Hotels, restaurants and care homes have many large panes that staff now wash from ladders or by leaning out. They need a window cleaning robot that one person sets on upright glass with one hand, starts, and leaves to wet and wipe the pane. It must work on panes that can be reached from one side only, with or without a frame. Dust on the frame's inner faces should be removed too. Staff also steer it by a remote control from either side of the pane. The wiping surface comes off for washing without tools.

A mains failure must not drop the robot: it stays on the glass and sounds an alarm until someone comes. A 4 mm safety rope, supplied with it, catches the last fall.

The maker is an appliance firm with its own plastics moulding shop, building 20,000 a year. Its moulds take three side slides at most, and assembly is by hand with screwdrivers, small presses and one ultrasonic welder.

| Need | Target or limit |
|---|---|
| Size over everything | 255 x 255 mm on the glass, 75 mm off it |
| Mass with water | 1.5 kg at most |
| Water or detergent | 100 ml |
| Smallest pane | 450 x 450 mm, turning included |
| Climbing speed, full | 0.12 m/s at least |
| Force holding it on the glass | 4 times the filled weight at least |
| Strip left unwiped beside a frame | 6 mm at most |
| Frameless edge | found and backed away from |
| Mains lost | stays put for 20 minutes at least |
| Rope load, full robot falling 1 m | 700 N, along the pane or straight off it |
| Supply, given | 24 V, 3 A adapter, locking 5.5 x 2.1 mm barrel plug |

The designer's answer:

## What the glass asks for

I budget 1.3 kg filled, so the weight is 1.3 x 9.81 = 12.8 N. The holding force must exceed 51 N. The drive must lift the weight and drag a wet cloth, and it must hold still when power goes. All this fits in 75 mm.

## Staying on and moving

| Option | Result |
|---|---|
| Magnets through the pane | Need a second half outside; the far side is out of reach |
| Two spinning suction discs | One disc grips while the other turns: 35 N x 0.4 = 14 N against 12.8 N of weight, before any drag |
| One suction cavity, cloth as its seal, two rubber tracks | Rubber grips and cloth wipes; chosen |

The cloth is 220 x 220 x 5 mm with an 88 x 105 mm window. At 3.7 kPa the window alone gives 34 N. Pressure also falls gradually under the cloth, so I estimate 19,000 mm² of effective area and 70 N.

Fixed tracks would share that force according to how far the cloth has packed down. Instead, each track module slides on two posts, pressed by two 1.5 N/mm springs squeezed 8.4 mm: 2 x 1.5 x 8.4 = 25 N. Travel is 1.8 mm out and 0.7 mm in. I count on 46 N for both tracks, allowing for spring tolerance and friction. The edge pins take 4 N and the cloth 20 N.

Climbing takes 12.8 + 20 x 0.4 + 4 x 0.3 = 22 N. At a friction of 0.6 the tracks grip with 46 x 0.6 = 28 N. They slip if friction falls below 0.48.

The track is arched to a 94 mm radius over a middle wheel, and its end wheels sit 6 mm farther from the glass. The short contact scrubs less when the robot turns on the spot.

## A drive that cannot run back

With a spur train, 12.8 N of weight against 9 N of drag would leave only the motors' own friction to hold the robot. A worm can hold it. A single 100:1 stage of module 0.6 needs a wheel of 30 mm radius, but the sprocket's axis is only 22 mm above the glass. So a 25:1 worm drives a 4:1 planetary set inside the module.

- Need: 11 N a track at 14 mm is 0.15 N·m; I allow 0.17.
- Available: 6.7 mN·m x 100 x 0.52 estimated efficiency = 0.35 N·m. I rate the drive at 0.24.
- Speed: 10,000 rpm / 100 = 100 rpm. At 88 mm of belt a turn, that is 0.147 m/s.
- Holding: the 4.9 degree lead locks while friction exceeds tan 4.9° x cos 20° = 0.08. In motion the greased worm runs below that, as the 0.52 implies, so the lock relies on the higher friction at rest, which the fan's vibration can lower. If the worm creeps, it must be made thicker, for a smaller lead angle.

A 692 ball bearing takes the worm's thrust both ways. The modules are identical, one turned half round.

## Making 3.7 kPa in a wet case

A 66 mm impeller at 25,000 rpm has a tip speed of 86 m/s, and 1.2 x 86² = 8.9 kPa. A centrifugal wheel keeps about half. Its brushless motor has ball bearings. The eye ring runs in a labyrinth with 0.4 mm gaps. Wet exhaust leaves by a sealed stack through the cover, away from the boards.

## Finding edges and frames

Optical sensors must judge clear, wet glass. I use four sprung pins on a 196 mm square. Past the edge a pin drops 2.5 mm and takes its magnet away from a Hall switch, so a lost magnet or broken lead also reads as an edge. From pin to suction window is 45.5 mm, or 0.31 s at full speed. The pin's ramp is 2.7 mm high, so the pane's edge pushes it back in.

Rising motor current tells of a frame. Four 29 mm rollers guide the robot along deep frames, and four 54 mm brushes reach 2.5 mm beyond them on the left and right. Foam pads round the pins meet shallow frames.

Rollers and case bar the brushes from the glass. So four upright bristle strips, glued on the case's sides, hang down between cloth and foam pads, clear of the air inlets. Their backing film stays on below the chassis, so that the pad plate still comes off. On a first lap the controller takes one side along each frame, so that the dust falls before the pane is wiped.

## Water and rope

The tank holds about 104 ml to its rim. Two mesh atomisers at its lower corners need no pump; the controller runs only a disc under water. With the tank side uppermost, neither stays wet as the tank empties, so the robot sprays only when heading up or sideways.

The rope goes round a steel bar bolted across a notch. Pulled off the glass, the bar bends over 26 mm between bolts: 700 x 26 / 4 / 16.9 mm³ = 269 MPa, against a yield of 355. Hollow piers screw the case and cover together beside it.

## Pieces and how they are made

At 20,000 a year nearly every shaped piece earns a mould.

| Pieces | Material | Process and what it asks |
|---|---|---|
| Chassis, pad plate, cover, grille, volute, fan lid, cradle | ABS | Injection moulded; draft, even walls |
| Track shells, motor covers, carriers | PA6-GF30 | Injection moulded; stiff round the gears |
| Sprockets, idlers, planets, spacers, pins, rollers | Acetal | Injection moulded; run without bushes |
| Worm wheels | Acetal | Moulded with the sun, then hobbed |
| Worms | Brass | Turned |
| Impeller, shroud | PC | Moulded, welded; bore reamed |
| Tank and lid; key | PC | Moulded; tank welded |
| Corner and brush hubs | PA6 | Injection moulded |
| Tracks | EPDM on aramid | Compression moulded |
| Tank plug; sensor tube | Silicone | Compression moulded; cut from tube |
| Gaskets, battery pad; cloth, hook sheet | Foam; fabric | Die cut |
| Corner pads | Foam | Foamed in a shut mould |
| Springs | Stainless 304 | Coiled |
| Rope anchor | S355 | Stamped, tumbled, zinc plated |
| Six circuit boards | FR4 | Etched, assembled, varnished |

Motors, bearings, axles, magnets, atomisers, bristle rings and strips, battery, connectors and screws are bought. The 4 mm rope and the remote's handset aren't in the model yet and must still be chosen.

## Power and leads

Everything running draws 65 W of the adapter's 72 W. While a track pushes on a frame, brushes, spray and charger pause, and the draw is 67 W. The 1.1 Ah battery feeds only fan and alarm, 2.5 A at most: 1.1 / 2.5 = 26 minutes.

The battery sits in a cradle over the main board. The remote works by radio, as the working face has no window for infrared. Track motor leads leave slack for 2.5 mm of travel. Only two leads join cover and chassis.

## Building and opening it

Track modules, corner units, fan, tank and cover are built apart. Corner units clip into the chassis, then anchor, modules, fan, tank, board and battery go in from the back. The cover's two leads are plugged in, the cover is laid on and two pier screws are driven. The pad plate follows with 16 screws, eight of which reach the cover. Rollers, brushes, bristle strips and cloth come last.

The cloth peels off its hook sheet, whose holes leave the 16 screws free. Changing the battery means removing all 18.

## Check against the brief

| Target | Verdict |
|---|---|
| Size | Missed with the cord plugged in. The robot alone is 230 x 225 x 66 mm, so the plug has 75 - 66 = 9 mm left, too little for a straight one. The cord needs a low, angled one; whether one that low still locks is to be checked |
| Mass | Met: 1.3 kg filled |
| Water | Met: about 104 ml to the rim. Some detergents crack stressed PC, so those allowed in the welded tank are to be settled by test |
| 450 mm pane | Met: turns in a 306 mm circle |
| Speed | To be tested on soapy glass: 0.147 m/s, if the tracks grip |
| Holding force | To be tested: 5.5 times the weight, on an estimated area |
| Unwiped strip | The cloth's bound edge is rounded by 1.9 mm. Met along the frames on all four sides, up to 112.5 - 110 + 1.9 = 4.4 mm; a cloth 216 mm long would leave 6.4 mm at the robot's top and bottom. The bristle strips reach 115 - 110 = 5 mm past the cloth; unbent they would leave 5 + 1.9 = 6.9 mm at left and right, so how far they bend, above all on shallow frames, is to be tested. Missed in the pane's corners, where about 30 mm square is left to the foam pads |
| Frame dust | Missed in part: the strips sweep only 2 to 32 mm from the glass and the brushes, which alone would leave all that, 45 to 47 mm. On deep frames the 45 - 32 = 13 mm between them, beside the rollers, and all beyond 47 mm stay dusty, and so does about 24 mm of every frame before each corner; how to sweep all three is to be worked out. The strips' reach past the rollers, their drag, and how the lower frame sheds its dust, are to be tested |
| Frameless edge | To be tested |
| Mains lost | 26 minutes with a new battery; an aged one and the worm's hold to be tested. The alarm's sounder isn't in the model yet; it has to be picked, and heard through the shut case. The main board has a charge gauge, and the controller refuses to start, or to go on after a mains failure, below 2.5 x 20 / 60 = 0.83 Ah of charge |
| Rope | Bar met at 269 MPa; case to be tested |
| Remote through glass | To be tested |
| Wiping surface off without tools | Met |
| Supply | To be measured: 67 W of 72 W in normal work, on an estimated converter loss. The fan at its 2.8 A limit instead of 1.9 A would bring at least 65 + 0.9 x 16.8 = 80 W with everything running, or with both tracks at 0.9 A and the rest paused, 4.6 x 16.8 = 77 W before the converter's loss. So as the fan draws more, the controller pauses brushes, spray and charger, then holds fan and tracks to 3.9 A together. That is 3.9 x 16.8 = 66 W, and 71 W with the 67 - 3.7 x 16.8 = 5 W that converter and controller take. Each track keeps (3.9 - 2.8) / 2 = 0.55 A, against 0.35 A for climbing; the pull left is to be tested. If the 5 W proves to be more than 72 - 66 = 6 W, the 3.9 A must come down |
| Slides | Met: the chassis needs the most, three: left and right for the air inlets, and one for the mist niches |
| Set on with one hand | To be tried: two finger wells 22 mm deep leave a grip about 40 mm wide, with the key beside it |
| Assembly tools | Open: the impeller is balanced on its shaft, which needs a balancing machine, and the cloth's binding is sewn on, which needs a sewing machine |

The thinnest margins are grip on soapy glass and the greased worm's lock. The gear case has no seal and relies on its grease packing; if a soak test lets water in, it needs a gasket. Rollers guide only along frames deeper than about 36 mm.

The model that follows leaves five points open. They and the tests above hold up its release:

1. Settle the plug with the buyer.
2. Work out how to sweep the frames beside the rollers, beyond 47 mm from the glass and near the corners.
3. Ask the buyer whether foam alone will do in the pane's corners.
4. Ask the buyer for a balancing machine and a sewing machine, or for leave to have impellers balanced and cloths bound outside.
5. Choose the rope, the remote's handset and the alarm's sounder, and add them to the model.

design.py (build123d, millimetres) builds the pieces and their assembly, and ends with product, the parts list, where each made piece names the folder of its shop programs. Its other words: bodies: what moves as one, the first standing still; joins: how the copies of a body hold; joints: a tree, each at 0 in the pose drawn; stops: copies that meet at the end of a range; couples: gears, screws, belts and cables; followers: pushed along until they touch; springs: their two ends; cables: drawn only; order: each copy with the way it comes from, and how far; show: about six seconds of the product at work; stands: false if it is held, hung or bolted down; mounted: what a wall, door or bench holds; yearly: how many are made in a year; spec: the ratings, loads, sizes and flows of such a product; drives: what moves each axis; tools: tool points with their payload. Part 1 of 3:

FILE: design.py
"""Window cleaning robot: a fan holds it on the pane, two arched tracks drag its cloth over the glass."""
import math

from build123d import *


# The robot's own frame: X across the tracks, Y along them (down the pane), Z the height above the glass.
SIDES = (1, -1)
CORNERS = ((1, 1), (-1, 1), (-1, -1), (1, -1))
DRAFT = 0.6

# Screws for plastics, and their holes and bosses
SCREW_D, PILOT, CLEAR, BOSS, PILOT_DEEP, RELIEF = 2.9, 2.3, 3.3, 6.2, 9.5, 3.4
SMALL_D, SMALL_PILOT, SMALL_CLEAR, SMALL_BOSS = 2.2, 1.75, 2.4, 4.8

# Case
CASE, CASE_R, WALL, FLOOR = 216, 11, 2.2, 2
PLATE_Z, SEAM_Z, RIM_Z, TOP_Z = 6, 13, 34, 66
DECK_Z, LEDGE_Z = SEAM_Z + FLOOR, RIM_Z - FLOOR
CASE_AT_SEAM, SEAM_BREAK = CASE - 0.4, 0.4
PORT_D, PORT_RIM, PORT_Z, PORT_PITCH = 13.4, 16.4, 22.2, 37
CASE_SCREWS = [(sx * x, sy * y) for x, y in ((70, 86), (98.5, 66)) for sx, sy in CORNERS]
FRAME_X, FRAME_ENDS, FRAME_T, FRAME_TOP, SPAR_X, SPAR_Y, SPAR_TOP = 57, (45.6, -43), 1.8, 29, 66, 57, 20
PLATE_SCREWS = [(sx * x, sy * y) for x, y in ((FRAME_X, 37), (SPAR_X, SPAR_Y)) for sx, sy in CORNERS]
SCREW_SEAT_Z, SCREW_WELL = SEAM_Z - FLOOR, 7

# Cover: a dome with scooped corners and two finger wells
COVER, KNEE_Z, SLOPE, SCOOP_R, SCOOP_SLOPE = CASE - 2 * WALL - 0.6, 40, 33, 23.5, 27
GRIP_W, GRIP_L, GRIP_Y, GRIP_Z = 60, 20, 31, 44
KEY_X, KEY_W, KEY_L, KEY_BOARD_Z, KEY_SCREW_X, KEY_TRAVEL, SWITCH_H = 44, 28, 13, 56, 20.5, 1.3, 5
PIP_D, PIP_H = 3, 0.5
STACK_X, STACK_W, STACK_L, STACK_R, STACK_T, STACK_SEAL = -42, 21, 30, 6, 2.3, 3.3
VENT_W, VENT_L, VENT_PITCH, VENTS = 2, 18, 3.6, 7
JACK_X, JACK_Y, JACK_Z, JACK_WELL, JACK_HOLE = -48, -33, 60, 17, 8.2  # M8 x 1 bush of a 5.5 x 2.1 socket
SCOOP_X, SCOOP_W, SCOOP_L, SCOOP_Z = 24, 15, 20, 59.5
LEAD_Y, LEAD_Z, LEAD_GAP, CLIP_POST = 47.5, 60, 1.5, 2.4

# Cloth
CLOTH_W, CLOTH_L, CLOTH_T, HOOK_T, HEM, STITCH_PITCH = 220, 220, 5, 1, 4.5, 3
WINDOW_W, WINDOW_L, NOTCH_X, NOTCH_Y, CUT_EDGE, CUT_ROOT = 88, 105, 77, 53.5, 83, 85.5

# Grille
GRILLE_D, SLOT_W, SLOT_R, SLOT_PITCH, SPOKE_W, SPOKES = 59, 1.9, 3.9, 3.6, 1.2, (4, 8, 16, 16, 16, 16, 16)
FLANGE_D, FLANGE_Z, TAP_Y, TAP_D = 72, PLATE_Z + 2 * FLOOR, -50, 4.6

# Corner units
PIN_XY, RING_D, RING_T, HUB_D, COLLAR_D, HEAD_D, FACE_D = 98, 24, 5, 22, 12.5, 12, 6.6
STEM_D, STEM_TOP, BEARING_TOP, FOOT_D, FOOT_L, ROD_D, SPRING_TOP = 9, 23, 20, 8.1, 10, 3.8, 19
PIN_DROP, PIN_LIFT, RAMP_H, COLLAR_Z = 2.5, 1, 2.7, 4.4
MAGNET_D, MAGNET_BORE, MAGNET_T = 8, 4, 2
SPRING_D, SPRING_WIRE, SPRING_COILS, SPRING_FREE = 5.4, 0.35, 8, 17.5
HUB_CLIP, PIN_CLIP = (7, 14, 0.9), (2.3, 6, 0.6)  # DIN 6799 groove, outside, thickness
ROLLER_D, ROLLER_Z, ROLLER_T, STUB_D, STUB_TOP = 29, RIM_Z + 0.4, 5.4, 5.8, 38.6
BRUSH_X, BRUSH_Y, BRUSH_D, BRUSH_Z, BRISTLE_T, TUFTS = 88, 74, 54, 45, 2.4, 24
N20_W, N20_L, N20_H, N20_HOLES, N20_Z, TOWER_T = 12, 10, 24, 9, 41, 1.3  # N20 gearmotor face
BRUSH_HUB_D, BRUSH_HUB_TOP, BRUSH_BORE, BRUSH_SCREW_Z = 14, 7.6, 8, 4.7
STRIP_Y, STRIP_Z, STRIP_W, STRIP_L, STRIP_T, STRIP_REACH = 86.8, 17.25, 4.4, 30.5, 1.2, 7
PINS = [(sx * PIN_XY, sy * PIN_XY) for sx, sy in CORNERS]
BRUSHES = [(sx * BRUSH_X, sy * BRUSH_Y) for sx, sy in CORNERS]

# Track, in the module's frame: x along the track, y the height above the glass, z outward from the belt's middle
TRACK_X, BELT_W, BELT_R, WHEEL_S, WHEEL_H, RIBS = 93, 13, 16, 30, 22, 38
CROWN_R = (WHEEL_S**2 + WHEEL_H**2 - BELT_R**2) / (2 * (WHEEL_H - BELT_R))
CROWN_ANGLE = math.degrees(math.asin(WHEEL_S / (CROWN_R - BELT_R)))
WELL_X0, WELL_X1, WELL_Y = 81, 100.5, 44.5
CORD_R, CORD_T, WHEEL_R, SPROCKET_TEETH, COG_D, COG_H, COG_W, TAKE_UP = 14, 0.4, 12.6, 16, 2.4, 1.8, 6, 0.4
SHELL_Z, SHELL_T, HOOD_R, SHELL_FOOT, HUB_Z, AXLE_D, RUN = 7.5, 1.8, 18.6, 10.2, 4.3, 3, 0.2
AXLE_SEAT, AXLE_END, AXLE_START = AXLE_D + 0.1, 8.3, -27.3
DRIVE_AXLE = (WHEEL_S, WHEEL_H)
IDLE_AXLES = [(-WHEEL_S - TAKE_UP, WHEEL_H), (0, BELT_R)]  # the end idler draws the belt taut
SHELL_SCREWS = [(-13, 28), (13, 28)]

# Each module slides on two posts, and two springs of 1.5 N/mm press it on the glass with 25 N
MODULE_DROP, MODULE_LIFT, POST_D, POST_TOP, SLEEVE_D, LUG_S, LUG_T = 1.8, 0.7, 6, 28.4, 8.9, 56, 2.5
LUG_H = DECK_Z + MODULE_DROP
LOAD_D, LOAD_WIRE, LOAD_COILS, LOAD_FREE, LOAD_Z = 11.2, 0.9, 3.5, 17.5, LUG_H + LUG_T
FENDER_D, FENDER_T = 12, 0.8

# Track gearing: worm 25 : 1, planets 4 : 1
MODULE, SUN, PLANET = 0.5, 15, 15
WORM_MODULE, WORM_WHEEL, WORM_PD, WORM_FACE = 0.6, 25, 7, 5
RING = SUN + 2 * PLANET
ORBIT, LEAD, LEAD_ANGLE = MODULE * (SUN + PLANET) / 2, math.pi * WORM_MODULE, math.degrees(math.atan(WORM_MODULE / WORM_PD))
BACK_Z = -SHELL_Z - SHELL_T
CARRIER_Z, RING_END, WORM_Z, LID_Z = -11.5, -16.7, -22, -28.2
GEARCASE_R, CHAMBER_R, SQUARE, JOURNAL = 13.7, 12.2, 6.2, 9
WORM_H = WHEEL_H + (WORM_MODULE * WORM_WHEEL + WORM_PD) / 2
WORM_S, WORM_L, WORM_NECK, WORM_NECK_D, WORM_BORE = 22, 12.5, 3.5, 5, 2
MOTOR_S, MOTOR_D, MOTOR_L, NOSE_D, ENCODER_L, MOTOR_KEY = 16, 24.4, 30.8, 6.4, 8, 7  # 370 can motor
LID_SCREWS = [(4, WORM_H + 16.6), (4, WORM_H - 16.6), (46.5, 24)]
THRUST_S, THRUST_D, THRUST_W, THRUST_END = 40.3, 6, 3, 45.4  # ball bearing 692
THRUST_SEAT = WORM_BORE + 0.004  # m5, a press fit in the bearing, which takes the worm's thrust by it

# Fan
IMPELLER_D, EYE_D, INLET_D, BLADES, SHROUD_Z, BLADE_Z, DISC_Z, DISC_T, FAN_HUB_Z = 66, 30, 26, 9, 21.5, 22.9, 27.5, 1.5, 24.7
EYE_RING_T, EYE_GAP, FAN_BORE, DIRECTOR = 1.3, 0.4, 3.98, 0.3
VOLUTE_Z, VOLUTE_T, VOLUTE_R, VOLUTE_STEP, OUTLET_W, OUTLET_X, OUTLET_D = 17, 1.8, 37, 2, 13, 27, 16
OUTLET_Y = OUTLET_W / 2 - VOLUTE_R - 3 * VOLUTE_STEP
OUTLET_R, VOLUTE_TURN = math.hypot(OUTLET_X, OUTLET_Y), 180 - math.degrees(math.atan2(OUTLET_Y, OUTLET_X))
FAN_LID_Z, SPIGOT_D, FAN_MOTOR_D, FAN_MOTOR_L, FAN_PCD, FAN_SHAFT, COOLING_D = 32.5, 32, 28, 24, 19, 4, 4
FAN_MOTOR_Z, FAN_HUB_TOP = FAN_LID_Z + FLOOR, FAN_LID_Z - 0.5
FAN_THREAD = (FAN_HUB_Z + 0.5 - FAN_MOTOR_Z, FAN_HUB_Z - 5.5 - FAN_MOTOR_Z)  # M3
FAN_SCREWS = [(sx * 41, sy * 28) for sx, sy in CORNERS]
FAN_MOTOR_SCREWS = [(FAN_PCD / 2 * math.cos(math.radians(a)), FAN_PCD / 2 * math.sin(math.radians(a))) for a in (90, 210, 330)]
COOLING_HOLES = [(-x, -y) for x, y in FAN_MOTOR_SCREWS]
GASKET_T, SEAL_T, GASKET_SQUEEZE, SEAL_SQUEEZE = 4.5, 3, 1.5, 1

# Tank, 100 ml
TANK_W, TANK_L, TANK_Y, TANK_TOP, TANK_T, TANK_R = 110, 51, 74.5, 39.5, 1.8, 4
NECK_D, NECK_BORE, NECK_Y, NECK_TOP = 16, 13, 70, 64
NOZZLE_X, NOZZLE_Y, NOZZLE_Z, NOZZLE_TILT, NOZZLE_D, NOZZLE_L, SEAT_L, WATER_HOLE = 40, 95.5, 26, 25, 17, 5, 3, 10
SEAT_D, SEAT_LAND, SEAT_LEAD = NOZZLE_D - 1.4, 0.1, 0.7
SEAT_FLARE = (SEAT_L - SEAT_LAND) * math.tan(math.radians(NOZZLE_TILT + 1))
NICHE_W, NICHE_TOP, MIST_PORT, MIST_Z, NOZZLE_SQUEEZE = 15, LEDGE_Z - 0.2, 10, 23.4, 0.5
TANK_FRONT = TANK_Y + TANK_L / 2
TANK_SCREWS = [(sx * 44, 43.5) for sx in SIDES]

# Electrics and rope anchor
BOARD_T, BOARD_R, BOARD_Z, MAIN_W, MAIN_L, MAIN_Y = 1.6, 1.5, 22, 124, 42, -66
BOARD_TOP = BOARD_Z + BOARD_T
MAIN_HOLES = [(sx * 41, sy * 15) for sx, sy in CORNERS]
MAIN_SCREWS = [(x, MAIN_Y + y) for x, y in MAIN_HOLES]
PLUG_X, PLUG_PITCH = 52, 6.9
PLUG_ROWS = [PLUG_PITCH * (2.5 - k) for k in range(6)]
PH, XH = (2, 3.9, 4.5, 8), (2.5, 4.9, 5.75, 9.8)  # JST pitch, length over the end pins, depth, mated height
EDGE_W, EDGE_L, EDGE_X, EDGE_Z, EDGE_HOLE_X, EDGE_PEG = 26, 12, 79.8, 26.2, 2.5, 1.8
EDGE_PEG_X, EDGE_PLUG_X, SH_DEPTH, SH_HIGH = -3.6, -10, 5, 2.9
KEY_BOARD_W, KEY_BOARD_L, KEY_PLUG_X, KEY_PLUG_Y, BRUSH_PLUG_X = 48, 20, 11, 7, {1: 1, -1: -5.5}
BRUSH_PLUGS = [(BRUSH_PLUG_X[sx], sy * KEY_PLUG_Y) for sx, sy in CORNERS]
BATTERY_W, BATTERY_L, BATTERY_H, CRADLE_Z, CRADLE_T = 70, 32, 19, 40, 1.8
TUBE_D, TUBE_WALL, TUBE_SQUEEZE = 7, 1.5, 1.4
ROPE_X, ROPE_Y, ROPE_SLOT, PLINTH_T = 19, -90.5, 14, 2.6
ANCHOR_T, ANCHOR_W, ANCHOR_L, ANCHOR_Y, ANCHOR_Z, ANCHOR_X, BOLT_HOLE = 3.04, 11, 37, -102, 21.5, 13, 3.4
ANCHOR_BOLTS = [(sx * ANCHOR_X, ANCHOR_Y) for sx in SIDES]
ROPE_RIBS = (8, ROPE_X - 2)
PIER_X, PIER_Y, PIER_T, PIER_SCREW_X, PIER_SCREW_Y = 28, -98.5, 1.6, 24.5, -102.2
PIER_SCREWS = [(sx * PIER_SCREW_X, PIER_SCREW_Y) for sx in SIDES]


# Sketches and features that all pieces use

def discs(d, *spots):
    with BuildSketch() as sketch:
        with Locations(*(spots or [(0, 0)])):
            Circle(d / 2)
    return sketch.sketch


def oblongs(w, l, r, *spots):
    with BuildSketch() as sketch:
        with Locations(*(spots or [(0, 0)])):
            RectangleRounded(w, l, r) if r else Rectangle(w, l)
    return sketch.sketch


def span(x0, x1, y0, y1, r=0):
    return oblongs(abs(x1 - x0), abs(y1 - y0), r, ((x0 + x1) / 2, (y0 + y1) / 2))


def link(a, b, d):
    with BuildSketch() as sketch:
        SlotCenterPoint((Vector(a) + Vector(b)) / 2, b, d)
    return sketch.sketch


def grown(outline, by):
    with BuildSketch() as sketch:
        add(outline)
        offset(amount=by)
    return sketch.sketch


def rounded(corners):
    """An outline through (x, y, corner radius)."""
    with BuildSketch() as sketch:
        Polygon(*[c[:2] for c in corners], align=None)
        for x, y, r in corners:
            if r:
                fillet(sketch.vertices().sort_by_distance((x, y, 0))[0], r)
    return sketch.sketch


def all_round(quarter):
    """The corners of one quarter, mirrored into the other three."""
    return [(sx * x, sy * y, r) for sx, sy in CORNERS for x, y, r in quarter[::sx * sy]]


def rise(sketch, z0, z1, draft=DRAFT, mode=Mode.ADD, on=Plane.XY):
    """Extrudes a sketch from z0 to z1, up or down; it narrows by the draft on the way."""
    faces, turn = (sketch.faces(), 0) if z1 > z0 else (sketch.mirror(Plane.XZ).faces(), 180)
    prism = extrude([f if f.normal_at().Z > 0 else -f for f in faces], amount=abs(z1 - z0), taper=draft, mode=Mode.PRIVATE)
    return add(on.offset(z0).location * Rot(turn, 0, 0) * prism, mode=mode)


def sink(sketch, z0, z1, draft=DRAFT, on=Plane.XY):
    return rise(sketch, z0, z1, draft, Mode.SUBTRACT, on)


def level(part, z):
    """The edges that lie at one height."""
    return ShapeList(e for e in part.edges() if abs(e.bounding_box().min.Z - z) < 0.01 and e.bounding_box().size.Z < 0.01)


def creases(part, above):
    """The sharp edges that reach above a height."""
    normals = {}
    for face in part.faces():
        for edge in face.edges():
            normals.setdefault(edge, []).append(face.normal_at(edge @ 0.5))
    return [e for e, n in normals.items() if n[0].dot(n[-1]) < 0.99 and e.bounding_box().max.Z > above]


def lead_in(d, z, way, *spots, size=0.4):
    """Chamfers the mouth of holes that run from z up (way 1) or down (-1)."""
    sink(discs(d + 2 * size, *spots), z, z + way * 1.5 * size, 45)


def lean(length, angle=DRAFT):
    return length * math.tan(math.radians(angle))


def polar(r, angle):
    return (r * math.cos(math.radians(angle)), r * math.sin(math.radians(angle)))


def gear(teeth, backlash, addendum=1.0, dedendum=1.25, module=MODULE):
    """Involute teeth, 20 degrees, the first on +x."""
    pitch_r = module * teeth / 2
    base, tip, root = pitch_r * math.cos(math.radians(20)), pitch_r + addendum * module, pitch_r - dedendum * module
    involute = lambda r: math.sqrt(max(r**2 / base**2 - 1, 0)) - math.acos(min(base / r, 1))
    half = lambda r: math.degrees((math.pi * module / 2 - backlash) / (2 * pitch_r) + involute(pitch_r) - involute(r))
    start, step = max(base, root), 360 / teeth
    with BuildSketch() as sketch:
        with BuildLine():
            for a in (k * step for k in range(teeth)):
                for side in SIDES:
                    ThreePointArc(*[polar(r, a + side * half(r)) for r in (start, (2 * start + tip) / 3, tip)])
                    if root < start:
                        Line(polar(root, a + side * half(root)), polar(start, a + side * half(start)))
                Line(polar(tip, a - half(tip)), polar(tip, a + half(tip)))
                Line(polar(root, a + half(root)), polar(root, a + step - half(root)))
        make_face()
    return sketch.sketch


def flatted(d, flat):
    """A shaft or bore with one flat."""
    return discs(d) - span(d / 2 - flat, d, -d, d)


# Case

SIDE_WALLS = [Plane((0, 0, 0), x_dir=(0, sx, 0), z_dir=(sx, 0, 0)) for sx in SIDES]
TANK_WALL = Plane((0, 0, 0), x_dir=(-1, 0, 0), z_dir=(0, 1, 0))
TOP_WALL = Plane((0, 0, 0), x_dir=(1, 0, 0), z_dir=(0, -1, 0))
PORTS = [(k * PORT_PITCH, PORT_Z) for k in (-1, 0, 1)]
NOZZLE_WALL = Plane((0, NOZZLE_Y, NOZZLE_Z), x_dir=(-1, 0, 0), z_dir=(0, *polar(1, -NOZZLE_TILT)))
NOZZLES = [(sx * NOZZLE_X, 0) for sx in SIDES]
MIST_PORTS = [(sx * NOZZLE_X, MIST_Z) for sx in SIDES]
EDGE_PLACES = [Location((sx * EDGE_X, sy * PIN_XY, EDGE_Z), (0, 0, 90 - 90 * sx)) for sx, sy in CORNERS]
EDGE_SCREWS = [(sx * (EDGE_X + EDGE_HOLE_X), sy * PIN_XY) for sx, sy in CORNERS]
EDGE_PEGS = [(sx * (EDGE_X + EDGE_PEG_X), sy * PIN_XY) for sx, sy in CORNERS]
POSTS = [(sx * TRACK_X, sy * LUG_S) for sx, sy in CORNERS]
TALL_BOSSES = ((FAN_SCREWS, FAN_LID_Z), (TANK_SCREWS, TANK_TOP - FLOOR))


def module_opening(side):
    """The hole in the deck that a track module drops into."""
    outline = span(TRACK_X + BACK_Z - 0.5, TRACK_X - BACK_Z + 0.5, -50.2, 50.2, 1) + span(TRACK_X + LID_Z - 1, TRACK_X, -0.5, 46.5, 2)
    return Rot(0, 0, 90 - 90 * side) * outline


def rope_notch(grow=0.0, half=ROPE_X):
    """A notch in the upper wall, open to the back."""
    return span(-half - grow, half + grow, -CASE / 2 - 12 - grow, ROPE_Y + grow, 1.5 + grow)


def niche_blocks():
    """The lower wall steps in to a sloping face for each atomiser, whose silicone ring seals on it."""
    with BuildPart() as blocks:
        for x, z in MIST_PORTS:
            rise(span(x - NICHE_W / 2 - FLOOR, x + NICHE_W / 2 + FLOOR, NOZZLE_Y - 3, CASE / 2 - 1), DECK_Z - 1, NICHE_TOP)
        rise(oblongs(CASE, 60, 0), NOZZLE_L - NOZZLE_SQUEEZE, 30, 0, Mode.INTERSECT, NOZZLE_WALL)
    return blocks.part


def niche_rooms():
    """What lies outside the sloping faces: mist and drips leave by it."""
    with BuildPart() as rooms:
        for x, z in MIST_PORTS:
            rise(span(x - NICHE_W / 2, x + NICHE_W / 2, DECK_Z, NICHE_TOP - FLOOR, 3), CASE / 2 + 0.5, NOZZLE_Y - 3, 1, on=TANK_WALL)
        rise(oblongs(CASE, 60, 0), NOZZLE_L - NOZZLE_SQUEEZE + FLOOR, 30, 0, Mode.INTERSECT, NOZZLE_WALL)
        rise(discs(MIST_PORT, *MIST_PORTS), CASE / 2, NOZZLE_Y, 0, on=TANK_WALL)
    return rooms.part


def plinth_pockets(grow=0.0):
    near, far = ROPE_SLOT / 2 + FLOOR - grow, ROPE_X + grow
    return [span(sx * near, sx * far, WALL - CASE / 2 - grow, ROPE_Y + grow, 1 + grow) for sx in SIDES]


def corner_fill(side, x, y):
    """Fills the corner between the upper wall and the notch's wall, out to x and y."""
    near, edge = side * (ROPE_X + WALL / 2), (WALL - CASE) / 2
    return rounded([(near, edge, 0), (side * x, edge, 0), (side * x, y, BOSS / 2), (near, y, 0)][::side])


def pier_pockets(grow=0.0):
    return [span(sx * (ROPE_X + PIER_T - grow), sx * (PIER_X + grow), PIER_T - CASE_AT_SEAM / 2 - grow, PIER_Y + grow, 0.8 + grow) for sx in SIDES]


def make_chassis():
    with BuildPart() as chassis:
        rise(oblongs(CASE, CASE, CASE_R), RIM_Z, SEAM_Z)
        chamfer(level(chassis, SEAM_Z), SEAM_BREAK)
        fillet(level(chassis, RIM_Z), 1)
        sink(oblongs(CASE - 2 * WALL, CASE - 2 * WALL, CASE_R - WALL) - rope_notch(WALL), RIM_Z, DECK_Z)
        fillet(level(chassis, DECK_Z), 0.7)
        # The rope anchor bridges a slot between two plinths, which are boxes joined to the notch's walls
        sink(rope_notch(), RIM_Z, ANCHOR_Z)
        sink(rope_notch(-0.2, ROPE_SLOT / 2 + 0.2), ANCHOR_Z, DECK_Z)
        for pocket in plinth_pockets():
            sink(pocket, SEAM_Z, ANCHOR_Z - PLINTH_T)
        fillet(level(chassis, ANCHOR_Z - PLINTH_T), 0.4)
        sink(discs(BOLT_HOLE, *ANCHOR_BOLTS), ANCHOR_Z, ANCHOR_Z - PLINTH_T, 0)
        # A hollow pier either side of the notch is screwed to the cover, which bridges the notch and shares the rope's pull
        for side, pocket in zip(SIDES, pier_pockets()):
            rise(corner_fill(side, PIER_X + PIER_T, PIER_Y + PIER_T), DECK_Z - 1, LEDGE_Z)
            sink(pocket, SEAM_Z, LEDGE_Z - FLOOR)
        sink(discs(CLEAR, *PIER_SCREWS), LEDGE_Z, LEDGE_Z - FLOOR, 0)
        # Inlets for cooling air
        for wall in SIDE_WALLS:
            sink(discs(PORT_D, *PORTS), CASE / 2 + 1, CASE / 2 - WALL - 0.5, 0, wall)
            sink(discs(PORT_RIM, *PORTS), CASE / 2, CASE / 2 - 0.8, 20, wall)
        # Mist niches
        add(niche_blocks())
        add(niche_rooms(), mode=Mode.SUBTRACT)
        # Openings of the deck
        for side in SIDES:
            sink(module_opening(side), DECK_Z, SEAM_Z, 0)
        sink(discs(SPIGOT_D + 0.4) + discs(CLEAR, *CASE_SCREWS), DECK_Z, SEAM_Z, 0)
        # A frame round the fan, with spars out to the modules' posts and ribs to the rope's notch, stiffens the deck
        for end in FRAME_ENDS:
            rise(link((-FRAME_X, end), (FRAME_X, end), FRAME_T), DECK_Z, FRAME_TOP)
        for sx, sy in CORNERS:
            knee = (sx * SPAR_X, sy * SPAR_Y)
            rise(link((sx * FRAME_X, FRAME_ENDS[sy < 0]), knee, 1.5), DECK_Z, SPAR_TOP)
            rise(link(knee, (sx * (TRACK_X - SHELL_Z - 2), sy * SPAR_Y), 1.5), DECK_Z, SPAR_TOP)
        for side in SIDES:
            rise(link(*[(side * FRAME_X, end) for end in FRAME_ENDS], 1.5), DECK_Z, SPAR_TOP + 1)
            for x in ROPE_RIBS:
                rise(link((side * x, ROPE_Y + 1), (side * x, FRAME_ENDS[1]), 1.5), DECK_Z, SPAR_TOP)
        # Bearings of the corner hubs
        rise(discs(STEM_D + 3.8, *PINS), DECK_Z, BEARING_TOP)
        sink(discs(STEM_D + 0.2, *PINS), SEAM_Z, BEARING_TOP)
        lead_in(STEM_D + 0.2, SEAM_Z, 1, *PINS)
        # Bosses
        rise(discs(BOSS + 0.2, *MAIN_SCREWS, *PLATE_SCREWS), DECK_Z, BOARD_Z)
        sink(discs(PILOT + 0.1, *MAIN_SCREWS, *PLATE_SCREWS), BOARD_Z, SEAM_Z)
        rise(discs(POST_D, *POSTS), DECK_Z, POST_TOP)
        sink(discs(PILOT + 0.1, *POSTS), POST_TOP, SEAM_Z)
        for spots, top in TALL_BOSSES:
            rise(discs(BOSS + 0.8, *spots), DECK_Z, top)
            sink(discs(PILOT + 0.1, *spots), top, top - PILOT_DEEP)
            sink(discs(RELIEF, *spots), SEAM_Z, top - PILOT_DEEP)
        rise(discs(SMALL_BOSS, *EDGE_SCREWS) + discs(EDGE_PEG + 1.4, *EDGE_PEGS), DECK_Z, EDGE_Z)
        sink(discs(SMALL_PILOT + 0.05, *EDGE_SCREWS), EDGE_Z, DECK_Z)
        rise(discs(EDGE_PEG, *EDGE_PEGS), EDGE_Z, EDGE_Z + BOARD_T + 0.4, 2)
        # Nipple of the pressure sensor's tube
        rise(discs(TAP_D, (0, TAP_Y)), DECK_Z, DECK_Z + 4)
        sink(discs(TAP_D - 2.2, (0, TAP_Y)), DECK_Z + 4, SEAM_Z)
        # Ribs that locate the tank
        for side in SIDES:
            rise(oblongs(1.4, 24, 0.5, (side * (TANK_W / 2 + 0.7), TANK_Y)), DECK_Z, DECK_Z + 3, 3)
    return chassis.part


def plate_outline(inset=0.0):
    edge, cut = CASE_AT_SEAM / 2 - inset, PIN_XY - RING_D / 2 - 0.6 - inset
    return rounded(all_round([(edge, cut, 2.6 - inset), (cut, cut, 11 + inset), (cut, edge, 2.6 - inset)]))


def flange_outline(grow=0.0):
    """The grille's flange, with a tongue under the pressure tap."""
    return discs(FLANGE_D + 2 * grow) + link((0, 0), (0, TAP_Y), 16 + 2 * grow)


def make_pad_plate():
    with BuildPart() as plate:
        rise(plate_outline(), SEAM_Z, PLATE_Z)
        chamfer(level(plate, SEAM_Z), SEAM_BREAK)
        fillet(level(plate, PLATE_Z), 0.8)
        sink(plate_outline(FLOOR), SEAM_Z, PLATE_Z + FLOOR)
        sink(discs(GRILLE_D + 0.4), PLATE_Z, PLATE_Z + FLOOR, 0)
        # Track wells, each in a frame with two cross bars at either end
        for side in SIDES:
            sink(span(side * WELL_X0, side * WELL_X1, -WELL_Y, WELL_Y, 1), PLATE_Z, PLATE_Z + FLOOR, 0)
            rise(span(side * (WELL_X0 - 2), side * (WELL_X0 - 0.4), -WELL_Y - 7.4, WELL_Y + 7.4), PLATE_Z, PLATE_Z - 1.2, 8)
            rise(span(side * (WELL_X1 + 0.4), side * (WELL_X1 + 2), -WELL_Y - 7.4, WELL_Y + 7.4), PLATE_Z, PLATE_Z - 1.2, 8)
            # Room for the gear case as the module drops
            sink(span(side * (TRACK_X + LID_Z - 1), side * (WELL_X0 + 2), side * (WHEEL_S - 8.5), side * (WHEEL_S + 8.5), 1), PLATE_Z, PLATE_Z + FLOOR, 0)
            for end in SIDES:
                rise(span(side * (WELL_X0 - 1), side * (WELL_X1 + 1), end * (WELL_Y + 0.4), end * (WELL_Y + 2.4)), PLATE_Z, PLATE_Z - 1.8, 8)
                rise(span(side * (WELL_X0 - 1), side * (WELL_X1 + 1), end * (WELL_Y + 5.2), end * (WELL_Y + 7)), PLATE_Z, PLATE_Z - 1, 8)
        # Screw wells under the cloth
        wells = CASE_SCREWS + PLATE_SCREWS
        rise(discs(SCREW_WELL + 3.4, *wells), PLATE_Z + FLOOR, SEAM_Z)
        sink(discs(SCREW_WELL, *wells), PLATE_Z, SCREW_SEAT_Z)
        sink(discs(CLEAR, *wells), SCREW_SEAT_Z, SEAM_Z, 0)
        # A fence round the grille's flange, and ribs up to the deck
        rise(flange_outline(1.6), PLATE_Z + FLOOR, FLANGE_Z, 0)
        sink(flange_outline(0.2), FLANGE_Z, PLATE_Z + FLOOR, 0)
        sink(discs(GRILLE_D + 0.4), PLATE_Z, PLATE_Z + FLOOR, 0)
        rise(oblongs(1.3, 196, 0, (44, 0), (-44, 0)), PLATE_Z + FLOOR, SEAM_Z)
        rise(oblongs(170, 1.3, 0, (0, 72), (0, -72)), PLATE_Z + FLOOR, SEAM_Z)
        for x, y in PLATE_SCREWS[:4]:
            rise(link((0.555 * x, 0.555 * y), (0.93 * x, 0.93 * y), 1.2), PLATE_Z + FLOOR, SEAM_Z)
    return plate.part


def grille_slots():
    with BuildSketch() as slots:
        for k, count in enumerate(SPOKES):
            r = SLOT_R + k * SLOT_PITCH
            with BuildSketch() as ring:
                Circle(r + SLOT_W / 2)
                Circle(r - SLOT_W / 2, mode=Mode.SUBTRACT)
                with PolarLocations(r, count):
                    Rectangle(SLOT_PITCH, SPOKE_W, mode=Mode.SUBTRACT)
        Circle(1.3)
    return slots.sketch


def make_grille():
    with BuildPart() as grille:
        rise(discs(GRILLE_D), PLATE_Z + FLOOR, PLATE_Z, 1)
        chamfer(level(grille, PLATE_Z), 0.4)
        rise(flange_outline(), PLATE_Z + FLOOR, FLANGE_Z, 1)
        sink(discs(GRILLE_D - 4.4), FLANGE_Z, PLATE_Z + FLOOR, 1)
        sink(grille_slots(), PLATE_Z, PLATE_Z + FLOOR, 0)
    return grille.part


def intake_gasket_outline():
    return flange_outline(-0.5) - discs(GRILLE_D - 2) - link((0, 0), (0, TAP_Y), 5)


def make_intake_gasket():
    with BuildPart() as gasket:
        rise(intake_gasket_outline(), 0, GASKET_T, 0)
    return gasket.part


def dome(inset):
    """The cover's outside, or with inset its inside."""
    half, top = COVER / 2 - inset, TOP_Z - inset
    knee = KNEE_Z - lean(inset, SLOPE / 2)
    shoulder = half - 0.15
    crest = shoulder - lean(top - knee, SLOPE)
    right = [(half, LEDGE_Z, 0), (shoulder, knee, 8 - inset), (crest, top, 8 - inset)]
    profile = rounded(right + [(-x, z, r) for x, z, r in right[::-1]])
    scoop = SCOOP_R + inset / math.cos(math.radians(SCOOP_SLOPE))
    floor = RIM_Z - min(inset, FLOOR)
    reach = scoop + lean(TOP_Z + 1 - RIM_Z, SCOOP_SLOPE)
    with BuildPart() as body:
        rise(profile, -CASE, CASE, 0, on=TOP_WALL)
        rise(profile, -CASE, CASE, 0, Mode.INTERSECT, SIDE_WALLS[0])
        for sx, sy in CORNERS:
            sink(span(sx * (BRUSH_X - reach), sx * CASE, sy * (BRUSH_Y - reach), sy * CASE, reach), TOP_Z + 1, floor, SCOOP_SLOPE)
        fillet(creases(body, RIM_Z + 1), 3 if not inset else 1)
    return body.part


GRIPS = [(0, sy * GRIP_Y) for sy in SIDES]
KEY_SCREWS = [(KEY_X + sx * KEY_SCREW_X, 0) for sx in SIDES]
N20_SCREWS = [(x + sx * N20_HOLES / 2, y) for x, y in BRUSHES for sx in SIDES]
PLUG_SEAT_Z, KEY_FOOT = NECK_TOP - 0.4, KEY_BOARD_Z + BOARD_T + 2 * KEY_TRAVEL + 0.3
VENT_SLOTS = [(STACK_X, VENT_PITCH * (k - (VENTS - 1) / 2)) for k in range(VENTS)]
STACK_TOP = TOP_Z - WALL - SEAL_T + SEAL_SQUEEZE
CLIP_SPOTS = [(-40, sy * LEAD_Y + side * (LEAD_GAP + CLIP_POST) / 2) for sy in SIDES for side in SIDES]
CLIP_SPOTS += [(KEY_X + BRUSH_PLUG_X[sx] + side * (LEAD_GAP + CLIP_POST) / 2, sy * (36 - 3 * sx)) for sx, sy in CORNERS for side in SIDES]


def stack_outline(grow=0.0):
    """The inside of the fan's exhaust stack."""
    return oblongs(STACK_W + 2 * grow, STACK_L + 2 * grow, STACK_R + grow, (STACK_X, 0))


def cover_hollows(inset):
    """The filler's recess with its finger scoop, and the well of the power socket."""
    sink(Pos(0, NECK_Y) * plug_outline(1 + inset), TOP_Z, PLUG_SEAT_Z - min(inset, FLOOR), 3)
    sink(oblongs(SCOOP_L + 2 * inset, SCOOP_W + 2 * inset, 5 + inset, (SCOOP_X, NECK_Y)), TOP_Z, SCOOP_Z - inset, 3)
    sink(discs(JACK_WELL + 2 * inset, (JACK_X, JACK_Y)), TOP_Z, JACK_Z - inset, 3)


def plug_outline(grow=0.0):
    return discs(22 + 2 * grow) + link((0, 0), (15, 0), 9 + 2 * grow)


def cover_notch(inset):
    """Cuts the cover back round the chassis's notch."""
    sink(rope_notch(WALL + 0.3 + inset + lean(TOP_Z + 1 - LEDGE_Z, 2)), TOP_Z + 1, LEDGE_Z - 1, 2)


def cover_room(inset):
    """What lies under the cover, measured in from its outside."""
    over = TOP_Z + 1
    deep = over - GRIP_Z + inset
    grip = 2 * (inset + lean(deep, 4))
    with BuildPart() as room:
        add(dome(inset))
        sink(oblongs(GRIP_W + grip, GRIP_L + grip, 9 + inset, *GRIPS), over, GRIP_Z - inset, 4)
        cover_notch(inset)
        cover_hollows(inset)
    return room.part


def pier_bosses():
    """The bosses and their pilot holes, which both run up to the sloping roof."""
    room = cover_room(WALL - 0.6)
    with BuildPart() as bosses:
        for side in SIDES:
            rise(corner_fill(side, PIER_SCREW_X + BOSS / 2, PIER_SCREW_Y + BOSS / 2), TOP_Z, LEDGE_Z)
        add(room, mode=Mode.INTERSECT)
    with BuildPart() as pilots:
        rise(discs(PILOT + 0.1, *PIER_SCREWS), LEDGE_Z, TOP_Z)
        add(room, mode=Mode.INTERSECT)
    return bosses.part, pilots.part


def make_cover():
    with BuildPart() as cover:
        add(dome(0))
        rise(oblongs(COVER + 0.1, COVER + 0.1, CASE_R - WALL - 0.2), LEDGE_Z, TOP_Z, 0, Mode.INTERSECT)
        add(cover_room(WALL), mode=Mode.SUBTRACT)
        # Finger wells either side of the grip
        deep = TOP_Z - GRIP_Z
        sink(oblongs(GRIP_W + 2 * lean(deep, 4), GRIP_L + 2 * lean(deep, 4), 9, *GRIPS), TOP_Z, GRIP_Z, 4)
        fillet([e for e in level(cover, TOP_Z) if abs(e.center().X) < GRIP_W / 2 + 3 and abs(e.center().Y) < GRIP_Y + GRIP_L], 2)
        cover_notch(0)
        # Filler, power socket and key
        cover_hollows(0)
        sink(discs(JACK_HOLE, (JACK_X, JACK_Y)), JACK_Z, JACK_Z - WALL, 0)
        sink(discs(NECK_D + 0.8, (0, NECK_Y)), PLUG_SEAT_Z, PLUG_SEAT_Z - FLOOR, 0)
        sink(oblongs(KEY_W + 0.5, KEY_L + 0.5, 4.25, (KEY_X, 0)), TOP_Z, TOP_Z - WALL, 0)
        rise(discs(SMALL_BOSS, *KEY_SCREWS), TOP_Z - WALL, KEY_BOARD_Z + BOARD_T)
        sink(discs(SMALL_PILOT + 0.05, *KEY_SCREWS), KEY_BOARD_Z + BOARD_T, TOP_Z - WALL + 0.5)
        # Exhaust slots, and a collar for the stack's gasket
        sink(oblongs(VENT_L, VENT_W, 0.9, *VENT_SLOTS), TOP_Z, TOP_Z - WALL, 0)
        rise(stack_outline(STACK_SEAL + 1.5) - stack_outline(STACK_SEAL + 0.2), TOP_Z - WALL, STACK_TOP - 0.5, 0)
        # Pairs of posts that grip the brush motors' leads
        rise(discs(CLIP_POST, *CLIP_SPOTS), TOP_Z - WALL, LEAD_Z - 2.5)
        # Bosses for the case screws
        rise(discs(BOSS + 0.2, *CASE_SCREWS), LEDGE_Z, DECK_Z)
        sink(discs(PILOT + 0.15, *CASE_SCREWS), DECK_Z, LEDGE_Z)
        # Bosses in the corners beside the notch, which stand on the chassis's piers
        bosses, pilots = pier_bosses()
        add(bosses)
        add(pilots, mode=Mode.SUBTRACT)
        # Stubs for the rollers
        rise(discs(STUB_D + 3, *PINS), RIM_Z, ROLLER_Z - 0.1, 0)
        rise(discs(STUB_D, *PINS), RIM_Z, STUB_TOP)
        sink(discs(PILOT + 0.05, *PINS), STUB_TOP, LEDGE_Z)
        # Towers for the brush motors
        rise(oblongs(N20_W + 3.8, N20_L + 3.8, 1.8, *BRUSHES), RIM_Z, N20_Z + TOWER_T)
        sink(oblongs(N20_W + 0.5, N20_L + 0.5, 0, *BRUSHES), LEDGE_Z, N20_Z)
        sink(discs(4.2, *BRUSHES) + discs(1.8, *N20_SCREWS), N20_Z, N20_Z + TOWER_T, 0)
    return cover.part


def make_key():
    """Translucent, so that the lamps shine out. It rests on its switch by a pip, so it may tilt."""
    shoulder = TOP_Z - WALL
    with BuildPart() as key:
        rise(oblongs(KEY_W + 3, KEY_L + 3, 5), KEY_FOOT, shoulder)
        rise(oblongs(KEY_W, KEY_L, 4), shoulder, TOP_Z)
        fillet(level(key, TOP_Z), 0.6)
        sink(oblongs(KEY_W + 0.4, KEY_L + 0.4, 3.7), KEY_FOOT, shoulder - 1.3)
        sink(oblongs(KEY_W - 2.6, KEY_L - 2.6, 2.7), shoulder - 1.3, TOP_Z - 1.4)
        rise(oblongs(5.6, 1.3, 0) + oblongs(1.3, 5.6, 0), TOP_Z - 1.4, KEY_BOARD_Z + BOARD_T + SWITCH_H + PIP_H, 2)
        rise(discs(PIP_D), TOP_Z - 1.4, KEY_BOARD_Z + BOARD_T + SWITCH_H, 2)
    return key.part


def make_exhaust_gasket():
    with BuildPart() as gasket:
        rise(stack_outline(STACK_SEAL) - stack_outline(), 0, SEAL_T, 0)
    return gasket.part


# Cloth

def cloth_outlines(inset):
    """The pad's outline and its window, each moved into the cloth by inset."""
    x, y = CLOTH_W / 2, CLOTH_L / 2
    outer = rounded(all_round([(NOTCH_X, NOTCH_Y, 2.5), (x, NOTCH_Y + 1.5, 6), (x, CUT_EDGE - 1, 7), (CUT_ROOT + 1, CUT_ROOT, 7), (CUT_EDGE, y, 6)]))
    window = oblongs(WINDOW_W + 2 * inset, WINDOW_L + 2 * inset, 3 + inset)
    return grown(outer, -inset) if inset else outer, window


def cloth_face(inset):
    outer, window = cloth_outlines(inset)
    return outer - window


def make_cloth():
    with BuildPart() as cloth:
        rise(cloth_face(HEM), 0, CLOTH_T, 0)
    return cloth.part


def make_hook_sheet():
    """Its holes leave the screws free once the cloth is off."""
    with BuildPart() as sheet:
        rise(cloth_face(HEM + 0.5) - discs(SCREW_WELL, *CASE_SCREWS, *PLATE_SCREWS), 0, HOOK_T, 0)
    return sheet.part


def binding(band, middle):
    """A tape round the edge, drawn in by each stitch."""
    seam = middle.face().outer_wire()
    count = round(seam.length / STITCH_PITCH)
    with BuildPart() as hem:
        rise(band, 0, PLATE_Z - 0.1, 0)
        fillet(level(hem, 0) + level(hem, PLATE_Z - 0.1), 1.9)
        with Locations(*[Plane(seam @ (k / count), x_dir=seam % (k / count), z_dir=(0, 0, 1)) for k in range(count)]):
            Box(0.5, HEM + 0.6, 1.2, mode=Mode.SUBTRACT)
    return hem.part


def make_outer_binding():
    return binding(cloth_outlines(0)[0] - cloth_outlines(HEM)[0], cloth_outlines(HEM / 2)[0])


def make_window_binding():
    return binding(cloth_outlines(HEM)[1] - cloth_outlines(0)[1], cloth_outlines(HEM / 2)[1])


# Corner units

HUB_GROOVE_Z, MAGNET_Z = BEARING_TOP + 0.15, STEM_TOP + PIN_DROP
PIN_GROOVE_Z = MAGNET_Z + MAGNET_T
ROD_TOP = PIN_GROOVE_Z + 2


def make_corner_hub():
    """Carries the blue pad, turns in the chassis, and guides the edge pin."""
    with BuildPart() as hub:
        rise(discs(HUB_D), RING_T, SEAM_Z - 0.6)
        rise(discs(COLLAR_D - 0.1), RING_T, COLLAR_Z, 1)
        # Coring, stem, stepped bore and clip groove
        sink(discs(HUB_D - 3.4), SEAM_Z - 0.6, RING_T + 1.8)
        rise(discs(FOOT_D + 3.7), RING_T + 1.8, SEAM_Z - 0.15)
        rise(discs(STEM_D - 0.1), SEAM_Z - 0.15, STEM_TOP)
        fillet(level(hub, STEM_TOP), 0.5)
        sink(discs(FOOT_D + 0.4), COLLAR_Z, FOOT_L + PIN_LIFT)
        sink(discs(SPRING_D + 0.7), FOOT_L + PIN_LIFT, SPRING_TOP)
        sink(discs(ROD_D + 0.4), SPRING_TOP, STEM_TOP)
        sink(discs(STEM_D + 1) - discs(HUB_CLIP[0]), HUB_GROOVE_Z, HUB_GROOVE_Z + HUB_CLIP[2] + 0.05, 0)
    return hub.part


def make_corner_pad():
    with BuildPart() as pad:
        rise(discs(RING_D) - discs(COLLAR_D), 0, RING_T, 0)
        fillet(level(pad, 0), 2.6)
    return pad.part


def make_edge_pin():
    """Its head's ramp is higher than its drop, so the pane's edge pushes it back in."""
    rim = RAMP_H + 0.5
    with BuildPart() as pin:
        with BuildSketch(Plane.XZ):
            add(rounded([(0, 0, 0), (FACE_D / 2, 0, 0.3), (HEAD_D / 2, RAMP_H, 0.3), (HEAD_D / 2, rim, 0), (0, rim, 0)]))
        revolve(axis=Axis.Z)
        # Foot, rod, clip groove and the foot's coring
        rise(discs(FOOT_D), rim, FOOT_L, 0)
        rise(discs(ROD_D), FOOT_L, ROD_TOP, 0)
        chamfer(level(pin, ROD_TOP), 0.3)
        sink(discs(ROD_D + 1) - discs(PIN_CLIP[0]), PIN_GROOVE_Z, PIN_GROOVE_Z + PIN_CLIP[2] + 0.05, 0)
        for wall in SIDE_WALLS:
            sink(span(-2.3, 2.3, rim + 0.2, FOOT_L - 1.4, 0.6), FOOT_D / 2, 0.9, 2, wall)
    return pin.part


def make_magnet():
    """Captive under the clip, either way up. The Hall switch sees 15 mT while the pin stands on glass, and under 1 mT once it drops."""
    with BuildPart() as magnet:
        rise(discs(MAGNET_D) - discs(MAGNET_BORE), 0, MAGNET_T, 0)
    return magnet.part


def make_pin_spring():
    with BuildPart() as spring:
        rise(discs(SPRING_D) - discs(SPRING_D - 2 * SPRING_WIRE), 0, SPRING_TOP - FOOT_L, 0)
    return spring.part


def make_guide_roller():
    top = ROLLER_Z + ROLLER_T
    with BuildPart() as roller:
        rise(discs(ROLLER_D), top, ROLLER_Z, 1)
        fillet(level(roller, ROLLER_Z), 1.6)
        # Cored from behind
        sink(discs(ROLLER_D - 4), top, ROLLER_Z + 1.8, 1)
        rise(discs(STUB_D + 3.6), ROLLER_Z + 1.8, STUB_TOP - 0.2, 1)
        sink(discs(STUB_D + 0.25), ROLLER_Z, STUB_TOP)
    return roller.part


def make_bristle_ring():
    """A disc brush: tufts crimped into a core with a flatted bore."""
    with BuildPart() as brush:
        with BuildSketch():
            Circle(9)
            with PolarLocations(0, TUFTS):
                tip, r = BRUSH_D / 2, 8.5
                Polygon(polar(r, -5), polar(tip, -6), polar(tip, -2.4), polar(15, -1.9), polar(tip, -1.7), polar(tip, 1.7),
                        polar(15, 1.9), polar(tip, 2.4), polar(tip, 6), polar(r, 5), align=None)
            add(flatted(BRUSH_BORE + 0.2, 0.85), mode=Mode.SUBTRACT)
        extrude(amount=BRISTLE_T)
    return brush.part


def make_bristle_strip():
    """Tufts on a stiff back, which is glued on the chassis's side and hangs down between cloth and corner pad."""
    with BuildPart() as strip:
        rise(oblongs(STRIP_L, STRIP_W, 0), 0, STRIP_T, 0)
        rise(discs(2.7, *[(3 * k - 13.5, 0) for k in range(10)]), STRIP_T, STRIP_REACH, 0)
    return strip.part


def make_brush_hub():
    """The flat drives it; a screw on the flat keeps it on."""
    flange = BRISTLE_T + 1.4
    with BuildPart() as hub:
        rise(discs(BRUSH_HUB_D), BRISTLE_T, flange, 2)
        rise(flatted(BRUSH_BORE, 0.85), BRISTLE_T, -0.5, 0)
        rise(discs(7) + span(0, BRUSH_HUB_D / 2 - 0.6, -SMALL_BOSS / 2, SMALL_BOSS / 2, 0.5), flange, BRUSH_HUB_TOP, 1)
        fillet(level(hub, BRUSH_HUB_TOP), 0.4)
        sink(flatted(3.15, 0.5), -0.5, N20_Z + 10 - BRUSH_Z, 0)
        lead_in(3.15, -0.5, 1, size=0.3)
        sink(discs(SMALL_PILOT, (0, BRUSH_SCREW_Z)), BRUSH_HUB_D / 2, 0.5, 0, SIDE_WALLS[0])
    return hub.part


def make_brush_motor():
    with BuildPart() as motor:
        rise(oblongs(N20_W, N20_L, 0.5), 0, -9, 0)
        rise(discs(N20_W) & oblongs(N20_W, N20_L, 0), -9, -N20_H, 0)
        rise(discs(4), 0, 0.7, 0)
        sink(discs(3.05), 0.7, -6, 0)
        sink(discs(1.6, (N20_HOLES / 2, 0), (-N20_HOLES / 2, 0)), 0, -2.5, 0)
    return motor.part


def make_brush_shaft():
    with BuildPart() as shaft:
        rise(discs(3), -5.95, 1.9, 0)
        rise(flatted(3, 0.5), 1.9, 10, 0)
    return shaft.part


# Track module

def belt_loop(r):
    """The track's path at radius r round the end wheels: straight behind, arched toward the glass."""
    with BuildSketch() as loop:
        with BuildLine():
            feet = [Vector(sx * WHEEL_S, WHEEL_H) + Vector(polar(r, 270 + sx * CROWN_ANGLE)) for sx in SIDES]
            for sx, foot in zip(SIDES, feet):
                ThreePointArc(foot, (sx * (WHEEL_S + r), WHEEL_H), (sx * WHEEL_S, WHEEL_H + r))
            Line((WHEEL_S, WHEEL_H + r), (-WHEEL_S, WHEEL_H + r))
            ThreePointArc(feet[0], (0, BELT_R - r), feet[1])
        make_face()
    return loop.sketch


def belt_stations(shift):
    """One place a rib on the belt's cord line, x pointing outward, starting at the sprocket's far side."""
    legs = [((WHEEL_S, WHEEL_H), CORD_R, 0, 90), (None, 0, 90, 90), ((-WHEEL_S, WHEEL_H), CORD_R, 90, 270 - CROWN_ANGLE),
            ((0, CROWN_R), CROWN_R - BELT_R + CORD_R, 270 - CROWN_ANGLE, 270 + CROWN_ANGLE), ((WHEEL_S, WHEEL_H), CORD_R, 270 + CROWN_ANGLE, 360)]
    lengths = [r * math.radians(b - a) if centre else 2 * WHEEL_S for centre, r, a, b in legs]
    places = []
    for k in range(RIBS):
        run = (k + shift) * sum(lengths) / RIBS
        for (centre, r, a, b), length in zip(legs, lengths):
            if run < length:
                angle = a + (b - a) * run / length
                at = Vector(centre) + Vector(polar(r, angle)) if centre else Vector(WHEEL_S - run, WHEEL_H + CORD_R)
                places.append(Location(at, (0, 0, angle)))
                break
            run -= length
    return places


def make_track_cord():
    """Carries the pull, so that the rubber keeps its pitch. One edge stands out, for the mould to hold."""
    with BuildPart() as cord:
        rise(belt_loop(CORD_R + CORD_T / 2) - belt_loop(CORD_R - CORD_T / 2), -BELT_W / 2 - 0.3, BELT_W / 2 - 1.3, 0)
    return cord.part

def make_track():
    groove = BELT_R - CORD_R
    with BuildPart() as track:
        with BuildSketch():
            add(belt_loop(BELT_R))
            add(belt_loop(WHEEL_R), mode=Mode.SUBTRACT)
            with Locations(*belt_stations(0.5)):
                Polygon((groove - 0.8, -0.35), (groove + 0.2, -0.7), (groove + 0.2, 0.7), (groove - 0.8, 0.35), align=None, mode=Mode.SUBTRACT)
        extrude(amount=BELT_W / 2, both=True)
        # Cogs inside, between two smooth bands on which the idlers run
        with BuildSketch():
            with Locations(*[place * Pos(WHEEL_R - CORD_R, 0) for place in belt_stations(0)]):
                add(link((0, 0), (COG_D / 2 - COG_H, 0), COG_D - 0.04))
        extrude(amount=COG_W / 2, both=True)
        add(make_track_cord(), mode=Mode.SUBTRACT)
    return track.part


RIM_BORE, GROOVE_R, GROOVE_W = 17.8, WHEEL_R - COG_H - 0.4, COG_W + 0.6


def wheel_body(rim, inside, hub):
    """Rim, middle web and hub; the draft crowns the rim."""
    for way in SIDES:
        rise(rim, 0, way * BELT_W / 2)
    for way in SIDES:
        sink(discs(inside), way * BELT_W / 2, way * 1, 1)
        rise(discs(hub), way * 1, way * HUB_Z, 1)


def make_sprocket():
    with BuildPart() as sprocket:
        angles = [360 * k / SPROCKET_TEETH for k in range(SPROCKET_TEETH)]
        gaps = [link(polar(WHEEL_R + COG_D / 2 - COG_H, a), polar(WHEEL_R + 1, a), COG_D + 0.3) for a in angles]
        wheel_body(discs(2 * WHEEL_R) - gaps, RIM_BORE, 11.6)
        rise(discs(11.5), -HUB_Z, -SHELL_Z + 0.3)
        sink(oblongs(SQUARE + RUN, SQUARE + RUN, 0.6), -SHELL_Z + 0.3, HUB_Z)
    return sprocket.part


def make_idler():
    with BuildPart() as idler:
        wheel_body(discs(2 * WHEEL_R), RIM_BORE, 7)
        # The groove clears the cogs and guides them.
        with BuildSketch(Plane.XZ):
            Polygon((GROOVE_R, -GROOVE_W / 2), (WHEEL_R + 1, -GROOVE_W / 2 - 0.4), (WHEEL_R + 1, GROOVE_W / 2 + 0.4), (GROOVE_R, GROOVE_W / 2), align=None)
        revolve(axis=Axis.Z, mode=Mode.SUBTRACT)
        sink(discs(AXLE_D + RUN), -HUB_Z, HUB_Z, 0)
    return idler.part


def worm_housing(inset=0.0):
    """The gear case's parts round the worm and round its bearing."""
    return [span(MOTOR_S + 3 * inset, 39 - inset, WHEEL_H, WORM_H + 6.5 - inset, 1.5),
            span(WHEEL_S, THRUST_END - inset, WORM_H - 5 + inset, WORM_H + 5 - inset, 2.5)]


def gearcase_outline():
    return discs(2 * GEARCASE_R, DRIVE_AXLE) + worm_housing() + link(DRIVE_AXLE, LID_SCREWS[2], BOSS) + span(WHEEL_S, 44, LID_SCREWS[2][1], WORM_H)


def gearcase_coring(grow=0.0):
    """Takes the mass out from between the ring gear and the case's corners."""
    top = WORM_H + 3.7
    corners = [link((MOTOR_S + 3, top - 4), (MOTOR_S + 3, top), 2.6 + grow), link((WHEEL_S + 6.5, top - 0.4), (THRUST_END - 3.2, top - 3.5), 2.8 + grow)]
    return link((MOTOR_S + 3.5, top + 0.1), (WHEEL_S + 6, top + 0.1), 2.2 + grow) + corners


def bearing_coring(grow=0.0):
    return link((THRUST_END - 3.1, WORM_H - 1.6), (THRUST_END - 3.1, WORM_H + 1), 3.2 + grow)


def bearing_seat():
    """Half lies in the shell and half in the motor cover; a lip on either side holds the outer ring."""
    sink(discs(THRUST_D - 1.2), WHEEL_S, THRUST_S + THRUST_W + 0.5, 0, MOTOR_AXIS)
    sink(discs(THRUST_D), THRUST_S, THRUST_S + THRUST_W, 0, MOTOR_AXIS)


def gear_chamber():
    return discs(2 * CHAMBER_R, DRIVE_AXLE) + span(MOTOR_S + SHELL_T, 37.2, WHEEL_H + 3, WORM_H + 4.7, 0.6)


def shell_outline():
    return belt_loop(HOOD_R) & span(-60, 60, SHELL_FOOT, 60)


MOTOR_AXIS = Plane((0, WORM_H, WORM_Z), x_dir=(0, -1, 0), z_dir=(1, 0, 0))


def ring_gear_room():
    """The gaps of the ring gear, drafted on flanks, roots and tips."""
    taper = lean(BACK_Z - RING_END)
    with BuildPart() as room:
        loft([Pos(0, 0, z) * gear(RING, 2 * step - 0.13, 1.3 - step / MODULE, 0.62 + step / MODULE) for z, step in ((RING_END, 0), (BACK_Z, taper))], ruled=True)
    return room.part


def make_inner_shell():
    """Carries the axles on one side, and on the other the ring gear, the gear case and the motor's cradle."""
    tail = MOTOR_S - MOTOR_L
    with BuildPart() as cradle:
        for s in (MOTOR_S - 4.5, -3.5):
            rise(oblongs(1.7, MOTOR_D + 4, 0, (s, WORM_H)), BACK_Z, WORM_Z)
        rise(oblongs(1.7, MOTOR_D + 4, 0, (tail - 0.95, WORM_H)), BACK_Z, WORM_Z)
        sink(discs(MOTOR_D), tail - 0.05, MOTOR_S, 0, MOTOR_AXIS)
        sink(discs(MOTOR_D - 3.8), tail - 3, tail + 1, 0, MOTOR_AXIS)
        sink(span(tail - 3, tail + 1, WORM_H - MOTOR_KEY / 2 - 0.1, WORM_H + MOTOR_KEY / 2 + 0.1), WORM_Z, BACK_Z, 0)
    with BuildPart() as shell:
        back = span(tail - 3, MOTOR_S + 2, WHEEL_H - 6, WORM_H + MOTOR_D / 2 + 3, 2) + discs(BOSS + 1.4, *LID_SCREWS)
        rise(shell_outline() + back + discs(2 * GEARCASE_R + 0.4, DRIVE_AXLE) + worm_housing(-0.1), BACK_Z, -SHELL_Z, 0)
        rise(gearcase_outline(), BACK_Z, WORM_Z)
        sink(gear_chamber(), WORM_Z, RING_END)
        add(Pos(*DRIVE_AXLE) * ring_gear_room(), mode=Mode.SUBTRACT)
        sink(discs(NOSE_D + 0.1), MOTOR_S - 1, MOTOR_S + SHELL_T + 1, 0, MOTOR_AXIS)
        bearing_seat()
        sink(gearcase_coring(), -SHELL_Z, RING_END + SHELL_T)
        sink(bearing_coring(), -SHELL_Z, WORM_Z + THRUST_D / 2 + SHELL_T)
        add(cradle.part)
        rise(discs(BOSS, *LID_SCREWS[:2]), BACK_Z, WORM_Z)
        sink(discs(PILOT + 0.1, *LID_SCREWS), WORM_Z, BACK_Z)
        sink(discs(JOURNAL + RUN + 0.05, DRIVE_AXLE), BACK_Z, -SHELL_Z, 0)
        rise(discs(BOSS, *IDLE_AXLES), -SHELL_Z, -HUB_Z - 0.2, 1)
        sink(discs(AXLE_SEAT, *IDLE_AXLES), -HUB_Z - 0.2, -AXLE_END, 0)
        rise(discs(BOSS - 0.2, *SHELL_SCREWS), -SHELL_Z, SHELL_Z)
        sink(discs(PILOT + 0.15, *SHELL_SCREWS), SHELL_Z, -SHELL_Z)
    return shell.part


LUG_FACE = Plane((0, LUG_H, 0), x_dir=(-1, 0, 0), z_dir=(0, 1, 0))
LUG_HOLES = [(sx * LUG_S, 0) for sx in SIDES]


def sleeve_bores():
    return discs(POST_D + 0.25, LUG_HOLES[0]) + link((-LUG_S - 0.2, 0), (0.2 - LUG_S, 0), POST_D + 0.25)


def make_track_spring():
    with BuildPart() as spring:
        rise(discs(LOAD_D) - discs(LOAD_D - 2 * LOAD_WIRE), 0, POST_TOP - LOAD_Z, 0)
    return spring.part
